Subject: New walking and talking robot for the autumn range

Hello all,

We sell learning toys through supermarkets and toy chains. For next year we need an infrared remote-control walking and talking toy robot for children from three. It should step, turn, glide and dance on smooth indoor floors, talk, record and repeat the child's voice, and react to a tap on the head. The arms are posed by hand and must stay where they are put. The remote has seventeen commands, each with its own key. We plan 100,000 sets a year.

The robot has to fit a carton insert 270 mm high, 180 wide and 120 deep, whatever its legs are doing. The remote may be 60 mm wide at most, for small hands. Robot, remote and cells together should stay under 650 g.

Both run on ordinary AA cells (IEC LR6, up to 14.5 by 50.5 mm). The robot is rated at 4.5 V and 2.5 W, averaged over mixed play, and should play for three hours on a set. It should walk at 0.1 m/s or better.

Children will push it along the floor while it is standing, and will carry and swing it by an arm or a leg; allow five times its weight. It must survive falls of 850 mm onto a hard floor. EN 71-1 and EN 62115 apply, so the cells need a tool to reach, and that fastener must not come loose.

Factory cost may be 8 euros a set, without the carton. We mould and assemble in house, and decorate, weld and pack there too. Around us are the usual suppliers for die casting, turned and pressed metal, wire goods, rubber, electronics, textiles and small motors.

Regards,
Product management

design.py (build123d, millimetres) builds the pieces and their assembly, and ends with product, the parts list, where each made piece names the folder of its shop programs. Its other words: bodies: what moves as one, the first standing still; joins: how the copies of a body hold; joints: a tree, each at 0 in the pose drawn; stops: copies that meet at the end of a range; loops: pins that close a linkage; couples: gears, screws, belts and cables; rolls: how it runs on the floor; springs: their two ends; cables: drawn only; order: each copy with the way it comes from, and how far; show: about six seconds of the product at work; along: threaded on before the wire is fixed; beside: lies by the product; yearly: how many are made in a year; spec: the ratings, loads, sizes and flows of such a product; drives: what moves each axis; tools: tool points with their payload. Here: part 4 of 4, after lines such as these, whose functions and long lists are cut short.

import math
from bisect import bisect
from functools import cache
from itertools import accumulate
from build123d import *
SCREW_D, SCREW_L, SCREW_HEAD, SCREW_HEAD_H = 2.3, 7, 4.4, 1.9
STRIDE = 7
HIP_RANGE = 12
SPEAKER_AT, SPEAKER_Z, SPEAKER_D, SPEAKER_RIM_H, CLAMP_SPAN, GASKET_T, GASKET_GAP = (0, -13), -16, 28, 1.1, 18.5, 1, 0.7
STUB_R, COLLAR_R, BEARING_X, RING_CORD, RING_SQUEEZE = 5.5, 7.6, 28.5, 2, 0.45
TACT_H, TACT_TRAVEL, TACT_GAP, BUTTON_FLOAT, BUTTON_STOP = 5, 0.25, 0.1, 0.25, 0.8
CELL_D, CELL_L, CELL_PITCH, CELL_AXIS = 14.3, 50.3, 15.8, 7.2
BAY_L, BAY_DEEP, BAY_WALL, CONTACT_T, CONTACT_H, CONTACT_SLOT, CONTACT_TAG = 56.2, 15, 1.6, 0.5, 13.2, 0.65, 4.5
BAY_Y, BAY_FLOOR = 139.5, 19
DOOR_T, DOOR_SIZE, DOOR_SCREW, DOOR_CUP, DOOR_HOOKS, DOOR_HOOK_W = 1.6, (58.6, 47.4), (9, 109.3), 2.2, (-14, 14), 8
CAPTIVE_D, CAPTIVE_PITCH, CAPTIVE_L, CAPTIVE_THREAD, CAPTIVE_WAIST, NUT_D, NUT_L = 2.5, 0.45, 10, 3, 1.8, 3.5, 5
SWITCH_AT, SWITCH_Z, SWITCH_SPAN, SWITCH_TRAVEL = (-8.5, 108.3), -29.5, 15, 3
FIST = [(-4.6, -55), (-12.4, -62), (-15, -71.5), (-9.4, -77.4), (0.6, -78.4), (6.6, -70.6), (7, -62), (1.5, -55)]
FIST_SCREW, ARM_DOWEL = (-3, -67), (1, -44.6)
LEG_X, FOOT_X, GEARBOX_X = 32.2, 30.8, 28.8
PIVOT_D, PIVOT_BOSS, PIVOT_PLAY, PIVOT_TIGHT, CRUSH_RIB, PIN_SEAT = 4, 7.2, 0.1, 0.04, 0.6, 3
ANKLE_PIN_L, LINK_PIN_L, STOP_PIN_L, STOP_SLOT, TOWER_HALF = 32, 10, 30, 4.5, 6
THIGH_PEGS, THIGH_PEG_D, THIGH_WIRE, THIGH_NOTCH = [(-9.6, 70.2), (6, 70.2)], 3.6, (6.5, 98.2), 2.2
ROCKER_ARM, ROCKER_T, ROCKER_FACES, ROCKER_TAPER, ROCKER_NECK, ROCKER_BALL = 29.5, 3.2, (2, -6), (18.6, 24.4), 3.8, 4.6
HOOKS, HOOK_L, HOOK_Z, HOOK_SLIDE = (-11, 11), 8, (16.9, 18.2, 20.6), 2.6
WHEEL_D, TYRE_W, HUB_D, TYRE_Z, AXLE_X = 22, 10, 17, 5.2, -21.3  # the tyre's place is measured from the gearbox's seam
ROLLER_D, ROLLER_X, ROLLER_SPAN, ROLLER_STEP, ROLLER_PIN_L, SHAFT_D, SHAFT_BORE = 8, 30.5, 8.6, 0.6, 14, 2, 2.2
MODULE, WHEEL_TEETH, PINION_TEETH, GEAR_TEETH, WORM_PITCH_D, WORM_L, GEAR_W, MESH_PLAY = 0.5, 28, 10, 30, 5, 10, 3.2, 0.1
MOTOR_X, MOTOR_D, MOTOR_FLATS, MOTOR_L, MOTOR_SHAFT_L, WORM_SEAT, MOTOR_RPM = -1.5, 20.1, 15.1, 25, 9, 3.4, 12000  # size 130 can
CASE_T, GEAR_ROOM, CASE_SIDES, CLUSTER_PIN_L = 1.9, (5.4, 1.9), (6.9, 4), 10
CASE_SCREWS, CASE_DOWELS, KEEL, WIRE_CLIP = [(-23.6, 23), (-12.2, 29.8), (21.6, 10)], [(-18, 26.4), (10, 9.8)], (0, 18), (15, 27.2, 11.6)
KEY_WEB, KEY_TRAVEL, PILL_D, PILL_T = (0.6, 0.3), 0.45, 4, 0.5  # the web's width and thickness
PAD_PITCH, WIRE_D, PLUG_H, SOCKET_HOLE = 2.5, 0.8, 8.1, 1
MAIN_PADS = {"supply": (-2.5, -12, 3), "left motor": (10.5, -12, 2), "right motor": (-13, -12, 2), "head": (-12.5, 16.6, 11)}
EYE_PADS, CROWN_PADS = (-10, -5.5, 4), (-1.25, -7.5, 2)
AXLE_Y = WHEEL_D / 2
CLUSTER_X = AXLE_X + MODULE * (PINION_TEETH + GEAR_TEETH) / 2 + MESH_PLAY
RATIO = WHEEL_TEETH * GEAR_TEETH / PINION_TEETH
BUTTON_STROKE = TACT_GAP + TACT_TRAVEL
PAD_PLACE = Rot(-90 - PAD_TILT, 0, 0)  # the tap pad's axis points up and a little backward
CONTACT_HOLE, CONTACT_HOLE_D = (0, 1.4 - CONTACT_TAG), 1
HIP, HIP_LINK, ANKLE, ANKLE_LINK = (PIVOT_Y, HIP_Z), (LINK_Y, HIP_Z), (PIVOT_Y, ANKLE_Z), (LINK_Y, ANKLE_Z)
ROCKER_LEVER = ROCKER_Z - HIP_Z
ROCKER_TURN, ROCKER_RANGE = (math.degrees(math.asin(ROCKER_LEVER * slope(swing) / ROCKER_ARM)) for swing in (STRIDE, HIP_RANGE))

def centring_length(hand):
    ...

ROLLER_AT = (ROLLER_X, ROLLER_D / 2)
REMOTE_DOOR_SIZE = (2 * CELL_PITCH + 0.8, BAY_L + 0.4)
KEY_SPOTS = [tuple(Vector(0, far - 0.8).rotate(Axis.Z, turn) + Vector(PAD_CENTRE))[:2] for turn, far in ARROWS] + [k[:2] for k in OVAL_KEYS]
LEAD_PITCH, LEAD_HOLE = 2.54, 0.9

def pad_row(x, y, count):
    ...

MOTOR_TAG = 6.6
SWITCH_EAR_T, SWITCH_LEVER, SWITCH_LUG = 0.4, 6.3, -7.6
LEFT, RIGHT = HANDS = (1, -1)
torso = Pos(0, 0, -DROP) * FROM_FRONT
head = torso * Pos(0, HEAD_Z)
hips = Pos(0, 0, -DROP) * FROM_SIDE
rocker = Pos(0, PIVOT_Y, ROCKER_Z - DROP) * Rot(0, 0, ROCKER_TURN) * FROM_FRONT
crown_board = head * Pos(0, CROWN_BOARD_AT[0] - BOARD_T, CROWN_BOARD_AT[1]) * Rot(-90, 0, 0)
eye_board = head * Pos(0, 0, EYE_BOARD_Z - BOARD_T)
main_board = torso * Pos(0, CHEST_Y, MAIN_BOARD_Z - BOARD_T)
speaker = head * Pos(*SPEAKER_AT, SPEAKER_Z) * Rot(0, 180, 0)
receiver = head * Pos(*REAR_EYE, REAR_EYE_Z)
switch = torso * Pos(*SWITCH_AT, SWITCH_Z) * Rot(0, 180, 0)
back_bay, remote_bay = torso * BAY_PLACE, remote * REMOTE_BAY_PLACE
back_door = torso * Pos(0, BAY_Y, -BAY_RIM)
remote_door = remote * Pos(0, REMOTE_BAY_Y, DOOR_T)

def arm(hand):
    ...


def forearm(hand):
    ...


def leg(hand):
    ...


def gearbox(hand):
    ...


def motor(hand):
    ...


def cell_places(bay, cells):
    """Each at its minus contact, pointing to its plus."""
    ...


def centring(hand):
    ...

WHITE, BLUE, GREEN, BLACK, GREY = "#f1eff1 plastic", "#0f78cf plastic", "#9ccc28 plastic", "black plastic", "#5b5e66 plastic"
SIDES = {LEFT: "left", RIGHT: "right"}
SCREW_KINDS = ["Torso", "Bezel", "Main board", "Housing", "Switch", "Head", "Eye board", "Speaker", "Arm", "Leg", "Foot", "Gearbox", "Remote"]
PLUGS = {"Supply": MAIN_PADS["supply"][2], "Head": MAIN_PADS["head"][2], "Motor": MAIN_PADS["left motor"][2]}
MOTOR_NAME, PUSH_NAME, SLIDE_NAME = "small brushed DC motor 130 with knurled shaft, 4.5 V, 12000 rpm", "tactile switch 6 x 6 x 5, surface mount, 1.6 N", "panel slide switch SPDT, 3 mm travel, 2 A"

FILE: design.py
def made(material, finish, *names, **more):
    return {name: {"folder": name.lower().replace(" ", "_"), "material": material, "finish": finish, **more} for name in names}


def handed(*names):
    return [f"{name} {side}" for name in names for side in SIDES.values()]


def some(name, *numbers):
    return [f"{name}-{k}" for k in numbers]


def spot(place, *at):
    return [round(v, 2) for v in (place * Pos(*at)).position]


def way(place, *along):
    return [round(v, 4) for v in (place * Pos(*along)).position - place.position]


pieces = {
    **made("ABS", WHITE, "Torso front", "Torso rear", "Face shell", "Rear head shell", "Speaker clamp", "Upper arm link", "Remote base", "Remote top", "Remote door",
           *handed("Hip carrier", "Shin outer", "Shin inner", "Foot base outer", "Foot base inner")),
    **made("ABS", BLUE, "Crown", "Rear panel", "Button bezel", "Leg link", "Foot upper A", "Foot upper B",
           *handed("Shoulder ball front", "Shoulder ball rear", "Forearm front", "Forearm rear", "Thigh outer", "Thigh inner")),
    **made("ABS", GREEN, "Tap pad", "Ear cap", "Switch slider"),
    **made("ABS", BLACK, "Mouth insert", "Battery housing", "Battery door", *handed("Shoulder trim")),
    **made("ABS", GREY, "Record button"),
    **made("PC", "#a6d62c translucent plastic", "Chest arch"),
    **made("PC", "clear", *handed("Eye lens")),
    **made("acetal (POM)", "white plastic", "Rocker", "Worm", "Axle gear", "Wheel hub", "Clutch collar", "Heel roller"),
    **made("acetal (POM)", BLUE, *handed("Gearbox outer", "Gearbox inner")),
    **made("PA6", "#e8e2cc plastic", "Worm wheel", "Clutch dog"),
    **made("TPE", "black rubber", "Tyre"),
    **made("silicone", "black rubber", "Key mat", "Microphone sleeve", "Switch buffer"),
    **made("bolt steel 23MnB4", "nickel", "Hip pin", "Upper link pin", "Axle"),
    **made("steel DC01", "nickel", "End contact"),  # rigid plates: the coil springs press the cells
    **made("steel DC01", "nickel", "Bridge contact", set=True),
    **made("spring steel", "nickel", "Cell spring", "Clutch spring", *handed("Centring spring")),
    **made("FR4", "green", "Main board", "Crown board", "Remote board"),
    **made("FR4", "black", "Eye board"),
    **{f"{kind} screw": {"bought": f"TAPPING {SCREW_D}x{SCREW_L}"} for kind in SCREW_KINDS},
    "Door screw": {"bought": f"captive pan head screw M{CAPTIVE_D} x {CAPTIVE_L}, cross recess, waisted shank", "material": "steel", "finish": "nickel", "grams": 0.35,
                   "threads": [{"male": True, "d": CAPTIVE_D, "pitch": CAPTIVE_PITCH, "from": [0, 0, CAPTIVE_THREAD - CAPTIVE_L], "to": [0, 0, -CAPTIVE_L]}]},
    "Door insert": {"bought": f"INSERT M{CAPTIVE_D}x{NUT_L}"},
    "Key pill": {"bought": f"conductive carbon rubber pill {PILL_D} x {PILL_T}, under 100 ohm", "material": "silicone", "finish": "black rubber", "grams": 0.008},
    "Ankle pin": {"bought": f"ISO2338 {PIVOT_D}x{ANKLE_PIN_L}"},
    "Link pin": {"bought": f"ISO2338 {PIVOT_D}x{LINK_PIN_L}"},
    "Gear pin": {"bought": f"ISO2338 {SHAFT_D}x{CLUSTER_PIN_L}"},
    "Roller pin": {"bought": f"ISO2338 {SHAFT_D}x{ROLLER_PIN_L}"},
    "Friction ring": {"bought": f"ORING {2 * STUB_R:g}x{RING_CORD}"},
    "Cell": {"bought": "CELL AA", "grams": 23},
    "Motor": {"bought": MOTOR_NAME, "material": "steel", "finish": "zinc steel", "grams": 16.6},
    "Motor shaft": {"bought": MOTOR_NAME, "material": "steel", "finish": "steel", "grams": 0.27},
    "Suppression capacitor": {"bought": "ceramic disc capacitor 100 nF 50 V", "material": "ceramic", "finish": "#c8802c plastic", "grams": 0.1},
    "Speaker": {"bought": "toy loudspeaker with film cone, 28 mm, 8 ohm 0.5 W", "material": "zinc steel", "finish": "blackened steel", "grams": 5.5},
    "Speaker gasket": {"bought": f"self-adhesive foam ring for a {SPEAKER_D} mm loudspeaker, {GASKET_T} mm thick", "material": "foam", "finish": "black rubber", "grams": 0.03},

    **{f"{name} socket": {"bought": f"JST B{ways}B-EH-A board socket, {ways} pins, 3 A", "material": "pa6", "finish": "white plastic", "grams": round(0.1 * ways + 0.1, 1)} for name, ways in PLUGS.items()},
    **{f"{name} plug": {"bought": f"JST EHR-{ways} plug with crimped contacts, {ways} pins, 3 A", "material": "pa6", "finish": "white plastic", "grams": round(0.12 * ways + 0.1, 1)} for name, ways in PLUGS.items()},
    "Microphone": {"bought": "condenser microphone with two pins, 6 mm, 2 V 0.5 mA", "material": "aluminium", "finish": "aluminium", "grams": 0.26},
    "Rear infrared receiver": {"bought": "infrared receiver 38 kHz, 3.3 V, three leads", "material": "epoxy", "finish": "black plastic", "grams": 0.4},
    "Push switch": {"bought": PUSH_NAME, "material": "pa6", "finish": "black plastic", "grams": 0.25},
    "Push plunger": {"bought": PUSH_NAME, "material": "pom", "finish": "grey plastic", "grams": 0.03},
    "Slide switch": {"bought": SLIDE_NAME, "material": "zinc steel", "finish": "zinc steel", "grams": 1.1},
    "Slide lever": {"bought": SLIDE_NAME, "material": "pom", "finish": "black plastic", "grams": 0.1},
    "Remote lamp": {"bought": "red LED 3 mm, 2 V 20 mA, leads cropped", "material": "epoxy", "finish": "#b01818 plastic", "grams": 0.1},
}

X, AHEAD, BEHIND, UP, DOWN = [1, 0, 0], [0, -1, 0], [0, 1, 0], [0, 0, 1], [0, 0, -1]
bodies = {"torso": ["Torso front-1"], "rocker": ["Rocker-1"], "record button": ["Record button-1", "Switch buffer-1", "Push plunger-1"], "tap pad": ["Tap pad-1", "Switch buffer-2", "Push plunger-2"], "slider": ["Switch slider-1", "Slide lever-1"]}
joints = [
    {"name": "stride", "type": "hinge", "on": "torso", "moves": "rocker", "at": spot(rocker, 0, 0), "axis": UP, "range": [round(k * ROCKER_RANGE - ROCKER_TURN, 2) for k in (-1, 1)], "holds_by": "load"},
    {"name": "record", "type": "slide", "on": "torso", "moves": "record button", "at": spot(main_board, 0, 0, TACT_H), "axis": BEHIND, "range": [0, BUTTON_STROKE], "holds_by": ["Push plunger-1", "Push switch-1"]},
    {"name": "tap", "type": "slide", "on": "torso", "moves": "tap pad", "at": spot(crown_board, 0, 0, TACT_H), "axis": DOWN, "range": [0, BUTTON_STROKE], "holds_by": ["Push plunger-2", "Push switch-2"]},
    {"name": "power", "type": "slide", "on": "torso", "moves": "slider", "at": spot(switch, 0, 0), "axis": way(switch, 1, 0, 0), "range": [0, SWITCH_TRAVEL], "holds_by": ["Slide lever-1", "Slide switch-1"]},  # 0 is on
]
joins = [["Push switch-1", "Main board-1", "solder"], ["Push switch-2", "Crown board-1", "solder"], ["Microphone-1", "Eye board-1", "solder"], ["Remote lamp-1", "Remote board-1", "solder"],
         ["End contact-3", "Remote board-1", "solder"], ["End contact-4", "Remote board-1", "solder"], ["Rear infrared receiver-1", "Rear head shell-1", "glue"], ["Crown-1", "Face shell-1", "glue"],
         ["Speaker gasket-1", "Rear head shell-1", "glue"], ["Hip carrier left-1", "Hip carrier right-1", "glue"]]
SPRUNG = list(zip(some("Cell spring", 1, 2, 3, 4, 5), ["Bridge contact-1", "Bridge contact-2", "End contact-2", "Bridge contact-3", "End contact-4"]))
joins += [[spring, contact, "solder"] for spring, contact in SPRUNG]
joins += [[contact, shell, "stake"] for contact, shell in zip(some("Bridge contact", 1, 2, 3), ["Torso rear-1", "Torso rear-1", "Remote base-1"])]
joins += [["Battery housing-1", "Torso rear-1", "snap"], ["Door insert-1", "Torso rear-1", "press"], ["Door insert-2", "Remote base-1", "press"],  # the inserts are pressed in hot
          ["Switch buffer-1", "Record button-1", "press"], ["Switch buffer-2", "Tap pad-1", "press"]]
PILLS = some("Key pill", *range(1, len(KEY_SPOTS) + 1))
joins += [["Key mat-1", pill, "overmould"] for pill in PILLS]
CONNECTORS = [("Supply socket-1", "Supply plug-1"), ("Head socket-1", "Head plug-1"), *zip(some("Motor socket", 1, 2), some("Motor plug", 1, 2))]
joins += [join for fixed, plug in CONNECTORS for join in ([fixed, "Main board-1", "solder"], [plug, fixed, "press"])]  # a plug's sprung contacts grip the pins and pull off by hand
stops = [{"joint": "stride", "at": end, "between": ["Thigh inner left-1", "Upper link pin-1"]} for end in joints[0]["range"]]
loops, couples, drives, springs, limb_steps = [], [], [], [], []


def put(copies, comes_from=None, travel=40, **more):
    return {"put": [copies] if isinstance(copies, str) else copies, **({"from": comes_from, "travel": travel} if comes_from else {}), **more}


def group(name, *steps):
    return {"group": name, "steps": list(steps)}


for n, (hand, side) in enumerate(SIDES.items(), 1):
    own = lambda name: f"{name} {side}-1"
    one = lambda name: f"{name}-{n}"
    few = lambda name, count: some(name, *range(count * (n - 1) + 1, count * n + 1))
    out, inward, front, rear = [hand, 0, 0], [-hand, 0, 0], way(arm(hand), 0, 0, 1), way(arm(hand), 0, 0, -1)
    upper_out, upper_in = (one("Foot upper A"), one("Foot upper B"))[::hand]
    swing = [hand * STRIDE + k * HIP_RANGE for k in (-1, 1)]
    bodies |= {
        f"{side} arm": [*map(own, ("Shoulder ball front", "Shoulder ball rear", "Forearm front", "Forearm rear")), one("Upper arm link"), one("Friction ring"), *few("Arm screw", 2)],
        f"{side} leg": [*map(own, ("Thigh outer", "Thigh inner", "Shin outer", "Shin inner")), one("Ankle pin"), *few("Leg screw", 3)],
        f"{side} link": [one("Leg link")],
        f"{side} foot": [*map(own, ("Foot base outer", "Foot base inner", "Gearbox outer", "Gearbox inner")), upper_out, upper_in,
                         *map(one, ("Motor", "Suppression capacitor", "Gear pin", "Link pin", "Roller pin")), *few("Foot screw", 2), *few("Gearbox screw", 3)],
        f"{side} wheel": [*map(one, ("Axle", "Axle gear", "Clutch dog", "Wheel hub", "Clutch spring", "Clutch collar", "Tyre"))],
        f"{side} worm wheel": [one("Worm wheel")],
        f"{side} rotor": [one("Motor shaft"), one("Worm")],
        f"{side} roller": [one("Heel roller")],
    }
    hinge = lambda name, on, moves, at, axis=X, **more: {"name": f"{side} {name}", "type": "hinge", "on": on, "moves": f"{side} {moves}", "at": at, "axis": axis, **more}
    joints += [
        hinge("shoulder", "torso", "arm", spot(arm(hand), 0, 0), [-1, 0, 0], holds_by=[one("Friction ring"), "Torso front-1"]),
        hinge("hip", "torso", "leg", spot(leg(hand), *HIP), range=swing),
        hinge("link", "torso", "link", spot(hips, *HIP_LINK, hand * GEARBOX_X)),
        hinge("ankle", f"{side} leg", "foot", spot(gearbox(hand), *ANKLE)),
        hinge("wheel", f"{side} foot", "wheel", spot(gearbox(hand), AXLE_X, AXLE_Y)),
        hinge("worm wheel", f"{side} foot", "worm wheel", spot(gearbox(hand), CLUSTER_X, AXLE_Y)),
        hinge("rotor", f"{side} foot", "rotor", spot(motor(hand), 0, 0), AHEAD),
        hinge("roller", f"{side} foot", "roller", spot(gearbox(hand), *ROLLER_AT)),
    ]
    loops += [{"between": [f"{side} link", f"{side} foot"], "at": spot(gearbox(hand), *ANKLE_LINK), "axis": X}]
    loops += [{"between": [f"{side} leg", "rocker"], "type": "slot", "at": spot(rocker, hand * ROCKER_ARM, 0), "axis": X, "along": way(leg(hand), 0, ROCKER_ARM, -hand * ROCKER_LEVER)}]
    couples += [{"follows": f"{side} worm wheel", "drive": f"{side} wheel", "ratio": -GEAR_TEETH / PINION_TEETH, "between": [one("Worm wheel"), one("Axle gear")]},
                {"follows": f"{side} rotor", "drive": f"{side} worm wheel", "ratio": -WHEEL_TEETH, "between": [one("Worm"), one("Worm wheel")]}]
    # The motor gives 0.6 mN m at best efficiency, and the gearing passes on about 0.4 of it; the clutch slips at the peak, half of the motor's stall
    drives += [{"joint": f"{side} wheel", "by": [one("Motor"), one("Motor shaft")], "rated": 0.02, "peak": 0.06, "speed": round(0.8 * 6 * MOTOR_RPM / RATIO)}]
    springs += [{"copy": own("Centring spring"), "from": ["torso", spot(centring(hand), 0, 0)], "to": ["rocker", spot(centring(hand), 0, 0, centring_length(hand))]}]
    joins += [[own("Shoulder trim"), "Torso front-1", "glue"], [own("Forearm front"), own("Forearm rear"), "glue"], [one("Worm"), one("Motor shaft"), "press"], [one("Suppression capacitor"), one("Motor"), "solder"],
              *[[one(name), one("Axle"), "press"] for name in ("Axle gear", "Clutch dog", "Clutch collar")], *[[one(name), own("Hip carrier"), "press"] for name in ("Hip pin", "Upper link pin")],
              *[[one(name), own(f"{shell} {half}"), "press"] for name, shell in (("Ankle pin", "Shin"), ("Link pin", "Gearbox")) for half in ("inner", "outer")],
              *[[own(f"Shin {half}"), own(f"Thigh {half}"), "press"] for half in ("inner", "outer")], [one("Foot upper A"), one("Foot upper B"), "press"],
              [one("Tyre"), one("Wheel hub"), "snap"]]  # the tyre is stretched over the hub's bead, and grips the rim by its stretch
    limb_steps += [
        group(f"{side} motor", put([one("Motor"), one("Motor shaft")]), put(one("Worm"), AHEAD, 15), put(one("Suppression capacitor"), BEHIND, 10)),
        group(f"{side} axle", put(one("Axle")), put(one("Axle gear"), inward, 15)),
        group(f"{side} wheel", put(one("Wheel hub")), put(one("Tyre"), out, 15)),
        group(f"{side} gearbox", put(own("Gearbox inner")), put([one("Gear pin"), one("Link pin")], out), put(f"@{side} axle", out), put(one("Worm wheel"), out), put(f"@{side} motor", out),
              put(one("Leg link"), out), put(own("Gearbox outer"), out), put(few("Gearbox screw", 3), out),
              put(one("Clutch dog"), out), put(f"@{side} wheel", out), put(one("Clutch spring"), out), put(one("Clutch collar"), out)),
        group(f"{side} foot's outer half", put(own("Foot base outer")), put(upper_out, path=[[-hand * HOOK_SLIDE, 0, 0], [0, 0, 30]])),
        group(f"{side} foot", put(own("Foot base inner")), put(upper_in, path=[[hand * HOOK_SLIDE, 0, 0], [0, 0, 30]]), put(f"@{side} gearbox", out), put(one("Roller pin"), out), put(one("Heel roller"), out),
              put(f"@{side} foot's outer half", out), put(few("Foot screw", 2), inward)),
        group(f"{side} leg", put(own("Hip carrier")), put(own("Thigh inner"), out), put([one("Hip pin"), one("Upper link pin")], out), put(f"@{side} foot", out, 60),
              put(own("Thigh outer"), out), put(few("Leg screw", 3)[0], inward), put(one("Ankle pin"), out), put(own("Shin inner"), inward), put(own("Shin outer"), out), put(few("Leg screw", 3)[1:], inward)),
        group(f"{side} arm", put(own("Shoulder ball front")), put(one("Upper arm link"), rear), put(own("Forearm front"), front), put(own("Forearm rear"), rear), put(own("Shoulder ball rear"), rear),
              put(few("Arm screw", 2), rear), put(one("Friction ring"), inward, 15)),
    ]


def door_step(name, place, size):
    """The hooks go in first, then the door swings shut."""
    return {"put": [name], "turn": {"at": spot(place, 0, size[1] / 2, -0.2), "axis": way(place, 1, 0, 0), "angle": 14}, "path": [way(place, 0, -2.4, -0.5), way(place, 0, 0, -30)]}


sprung_steps = [group(contact, put(contact), put(spring, way(place, 0, 0, 1), 10)) for (spring, contact), place in zip(SPRUNG, cell_places(back_bay, 3) + cell_places(remote_bay, 2))]
order = [
    *limb_steps, *sprung_steps,
    group("rocker", put("Rocker-1"), put([f"Centring spring {side}-1" for side in SIDES.values()], BEHIND, 10)),
    group("legs", put("@left leg"), put("@rocker", [-1, 0, 0], 40), put("@right leg", [-1, 0, 0], 60)),
    group("tap pad", put("Tap pad-1"), put("Switch buffer-2", way(head * PAD_PLACE, 0, 0, -1), 10)),
    group("record button", put("Record button-1"), put("Switch buffer-1", BEHIND, 10)),
    group("eye board", put("Eye board-1"), put("Microphone-1", AHEAD, 10), put("Microphone sleeve-1", AHEAD, 10)),
    group("crown board", put("Crown board-1"), put(["Push switch-2", "Push plunger-2"], UP, 10)),
    group("main board", put("Main board-1"), put(["Push switch-1", "Push plunger-1"], AHEAD, 10), put([fixed for fixed, _ in CONNECTORS], BEHIND, 10)),
    group("back of the head", put("Rear head shell-1"), put("Speaker gasket-1", AHEAD), put(["Speaker-1", "Rear infrared receiver-1"], AHEAD), put("Speaker clamp-1", AHEAD), put(some("Speaker screw", 1, 2), AHEAD)),
    group("head", put("Face shell-1"), put("Crown-1", AHEAD), put(["Eye lens left-1", "Eye lens right-1"], BEHIND), put("Mouth insert-1", BEHIND), put("@eye board", BEHIND),
          put(some("Eye board screw", 1, 2, 3), BEHIND), put("@crown board", BEHIND), put("@tap pad", BEHIND), put(some("Ear cap", 1, 2), BEHIND), put("@back of the head", BEHIND, 50), put("Rear panel-1", BEHIND, 50),
          put(some("Head screw", 1, 2, 3, 4), BEHIND)),
    group("back", put("Torso rear-1"), put(["Door insert-1", "End contact-1"], BEHIND), *[put(f"@{contact}", BEHIND) for _, contact in SPRUNG[:3]], put(["Slide switch-1", "Slide lever-1"], BEHIND),
          put(some("Switch screw", 1, 2), BEHIND), put("Switch slider-1", BEHIND)),
    put("Torso front-1"), put(["Shoulder trim left-1", "Shoulder trim right-1"], AHEAD), put("@record button", AHEAD), put("Button bezel-1", AHEAD), put(some("Bezel screw", 1, 2), BEHIND),
    put("Chest arch-1", BEHIND), put("@main board", BEHIND), put(some("Main board screw", 1, 2, 3, 4), BEHIND),
    put("@head", BEHIND, 70), put("@left arm", BEHIND, 60), put("@right arm", BEHIND, 60), put("@legs", BEHIND, 70), put([plug for _, plug in CONNECTORS], BEHIND, 15),
    put("@back", BEHIND, 60), put(some("Torso screw", 1, 2, 3), BEHIND), put("Battery housing-1", BEHIND), put(some("Housing screw", 1, 2), BEHIND),
    put(some("Cell", 1, 2, 3), BEHIND), door_step("Battery door-1", back_door, DOOR_SIZE), put("Door screw-1", BEHIND),
    group("key mat", put("Key mat-1"), put(PILLS, DOWN, 5)),
    group("remote board", put("Remote board-1"), put("Remote lamp-1", UP, 10)),
    group("remote", put("Remote base-1"), put(["Door insert-2", "End contact-3"], DOWN), *[put(f"@{contact}", DOWN) for _, contact in SPRUNG[3:]], put("@remote board", UP), put("@key mat", UP), put("Remote top-1", UP),
          put(some("Remote screw", 1, 2, 3, 4, 5), DOWN), put(some("Cell", 4, 5), DOWN), door_step("Remote door-1", remote_door, REMOTE_DOOR_SIZE), put("Door screw-2", DOWN)),
    put("@remote", UP),
]


def wire(colour, *through):
    """A stranded wire through (body, place, x, y, z); at each point it heads from the one before toward the one after."""
    points = [(place * Pos(*at)).position for _, place, *at in through]
    legs = [(b - a).normalized() for a, b in zip(points, points[1:])]
    headings = [(a + b).normalized() for a, b in zip(legs[:1] + legs, legs + legs[-1:])]
    return {"d": WIRE_D, "finish": f"{colour} plastic", "through": [[t[0], [round(v, 2) for v in p], [round(v, 3) for v in h]] for t, p, h in zip(through, points, headings)]}


def on(body, place, *points):
    return [(body, place, *at) for at in points]


def from_plug(name, k):
    """The start of a wire, which leaves a plug on the main board."""
    x, y = pad_row(*MAIN_PADS[name])[k]
    return on("torso", main_board, (x, y, -PLUG_H), (x, y, -PLUG_H - 3.2))


def through_neck(k):
    x = pad_row(*MAIN_PADS["head"])[k][0]
    return from_plug("head", k) + on("torso", torso, (x, 147.5, -5.4), (x, 157, -5), (x, 170, 0))


def motor_wire(hand, k):
    side, aside, (x, y, top) = SIDES[hand], k - 0.5, WIRE_CLIP
    sided = lambda body, place, *points: on(body, place, *[(x, y, hand * z) for x, y, z in points])
    tail = [(25, 25.2, 8.2), (25.7, 21.4, MOTOR_TAG)] if k else [(25.7, 26.2, 5), (25.9, 24.4, -2.6), (25.7, 21.4, -MOTOR_TAG)]
    return wire(("black", "red")[k], *from_plug(f"{side} motor", k if hand == LEFT else 1 - k),
                *sided("torso", hips, (4.4 + aside, 112.4, 13.6 + 2 * aside), (4.6 + aside, 106.4, 16.4), (5.4 + aside, 101.4, 20.6)),
                *sided(f"{side} leg", leg(hand), (THIGH_WIRE[0] + aside, THIGH_WIRE[1] + 0.8, -6.4), (THIGH_WIRE[0] + aside, THIGH_WIRE[1], -2.4), (5.4 + aside, 95, 1.8), (2.6 + aside, 88, 4), (2.4 + aside, 76, 4.4), (3 + aside, 60, 5.2), (4 + aside, 44, 7)),
                *sided(f"{side} foot", gearbox(hand), (6.5, 34.5, 10.4 + aside), (x - 5.6, y + 1.4, top - 1.3 + aside), *[(x + along, y, top - 1.3 + aside) for along in (-1.8, 1, 3.4)], (22, 27.1 - aside / 2, 9.4 + aside), *tail))


# Rails: 4.5 V from three AA cells, through the slide switch (the only hard stop), a 1.5 A resettable fuse and a polarity transistor,
#   feeds the motor bridges (0.4 A a motor, 2.1 A for both at the start) and the speaker's bridge (pulsed to 0.5 W at most);
#   3.3 V, 60 mA from a regulator feeds the rest, and a step-up stage holds its input at 3.6 V when a start pulls used cells down to 2 V.
# Each motor hangs on its own bridge of four 4 A transistors on the main board, by two wires through hip and ankle.
# Through the neck: speaker 2 wires (a third bridge, pulsed), eye board 4 (3.3 V, ground, eyes, microphone), tap switch 2, rear receiver 3 (3.3 V, ground, signal).
# The record switch, the chest lamps and the front receiver are on the main board. The remote's 3 V reach its board by the contacts' tags and a 0.5 A resettable fuse.
TAG_X, TAG_Z = BAY_L / 2 - CONTACT_T, -BAY_FLOOR - CONTACT_HOLE[1]
cables = [
    wire("red", *on("torso", torso, (-TAG_X, BAY_Y - CELL_PITCH, TAG_Z), (-23.5, 122.6, -15), (-12.5, 114, -11.5), (-8.8, 109.2, -15)), *on("torso", switch, (0, 0, SWITCH_LUG - 3), (0, 0, SWITCH_LUG))),
    # These two lie in a loop, so that the back can be laid aside to reach the plugs
    wire("red", *from_plug("supply", 0), *on("torso", torso, (-3, 119, -5.2), (-5, 133, -6.4), (-10, 139, -7), (-14, 133, -8), (-10, 120, -8), (-6.2, 111.5, -9.5), (-5.6, 108.7, -15)), *on("torso", switch, (-3, 0, SWITCH_LUG - 3), (-3, 0, SWITCH_LUG))),
    wire("black", *from_plug("supply", 2), *on("torso", torso, (3, 119, -5.2), (4.5, 134, -6.4), (9, 138.4, -7), (13.2, 134, -8), (14, 125, -9), (18.4, 121, -10), (22.8, 126, -11), (21.5, 146, -13), (23.5, 154.2, -15), (TAG_X, BAY_Y + CELL_PITCH, TAG_Z))),
    *[motor_wire(hand, k) for hand in HANDS for k in (0, 1)],
    *[wire(colour, *through_neck(k), *on("torso", eye_board, (x - 1, -17, -13), (x, y - 0.6, -4), (x, y, 0))) for k, (colour, (x, y)) in enumerate(zip(("red", "black", "blue", "white"), pad_row(*EYE_PADS)))],
    *[wire("yellow", *through_neck(4 + k), *on("torso", speaker, (x, -11, -9), (x, -8.9, -3.9))) for k, x in enumerate((1.35, -1.35))],
    *[wire("green", *through_neck(6 + k), *on("torso", crown_board, (x + 2, y + 4, -24), (x, y, -5), (x, y, 0))) for k, (x, y) in enumerate(pad_row(*CROWN_PADS))],
    *[wire(colour, *through_neck(8 + k), *on("torso", receiver, (x + 8, -16, 28), (x + 3, 1, 18), (x, 5.6, 7), (x, 5.8, 2.2))) for k, (colour, x) in enumerate(zip(("orange", "black", "red"), (-LEAD_PITCH, 0, LEAD_PITCH)))],
]

product = {
    "name": "Infrared remote-control walking and talking toy robot",
    "yearly": 100000,
    "pieces": pieces,
    "bodies": bodies,
    "joins": joins,
    "joints": joints,
    "stops": stops,
    "loops": loops,
    "couples": couples,
    "drives": drives,
    "springs": springs,
    "cables": cables,
    "rolls": {"along": AHEAD, "wheels": [[f"{side} {joint}", f"{name}-{n}"] for n, side in enumerate(SIDES.values(), 1) for joint, name in (("wheel", "Tyre"), ("roller", "Heel roller"))]},
    "beside": ["Remote base-1"],
    "order": order,
    "tools": [{"on": f"Forearm front {side}-1", "at": spot(forearm(hand), hand * FIST_SCREW[0], FIST[4][1]), "payload_kg": 0} for hand, side in SIDES.items()],  # the fists hold nothing
    "show": [
        {"move": {"power": SWITCH_TRAVEL}, "seconds": 0.2},
        {"light": True, "move": {"power": 0}, "seconds": 0.2},
        {"move": {"record": BUTTON_STROKE}, "seconds": 0.2},
        {"move": {"record": 0, "left shoulder": 110, "right shoulder": 60}, "seconds": 0.9},
        {"move": {"stride": -5.8, "roll": 35}, "seconds": 0.7},
        {"move": {"stride": 1.3, "roll": 70}, "seconds": 0.7},
        {"move": {"stride": -5.8, "roll": 105}, "seconds": 0.7},
        {"move": {"stride": -round(ROCKER_TURN, 2), "roll": 200}, "seconds": 0.8},
        {"move": {"tap": BUTTON_STROKE}, "seconds": 0.3},
        {"move": {"tap": 0, "stride": 0, "roll": 0, "left shoulder": 0, "right shoulder": 0}, "seconds": 1.6},
    ],
    "spec": {"grams": 570, "size": [None, None, 240], "volts": 4.5, "watts": 2.5, "run_hours": 3, "use": "toy", "drop_mm": 850},
}
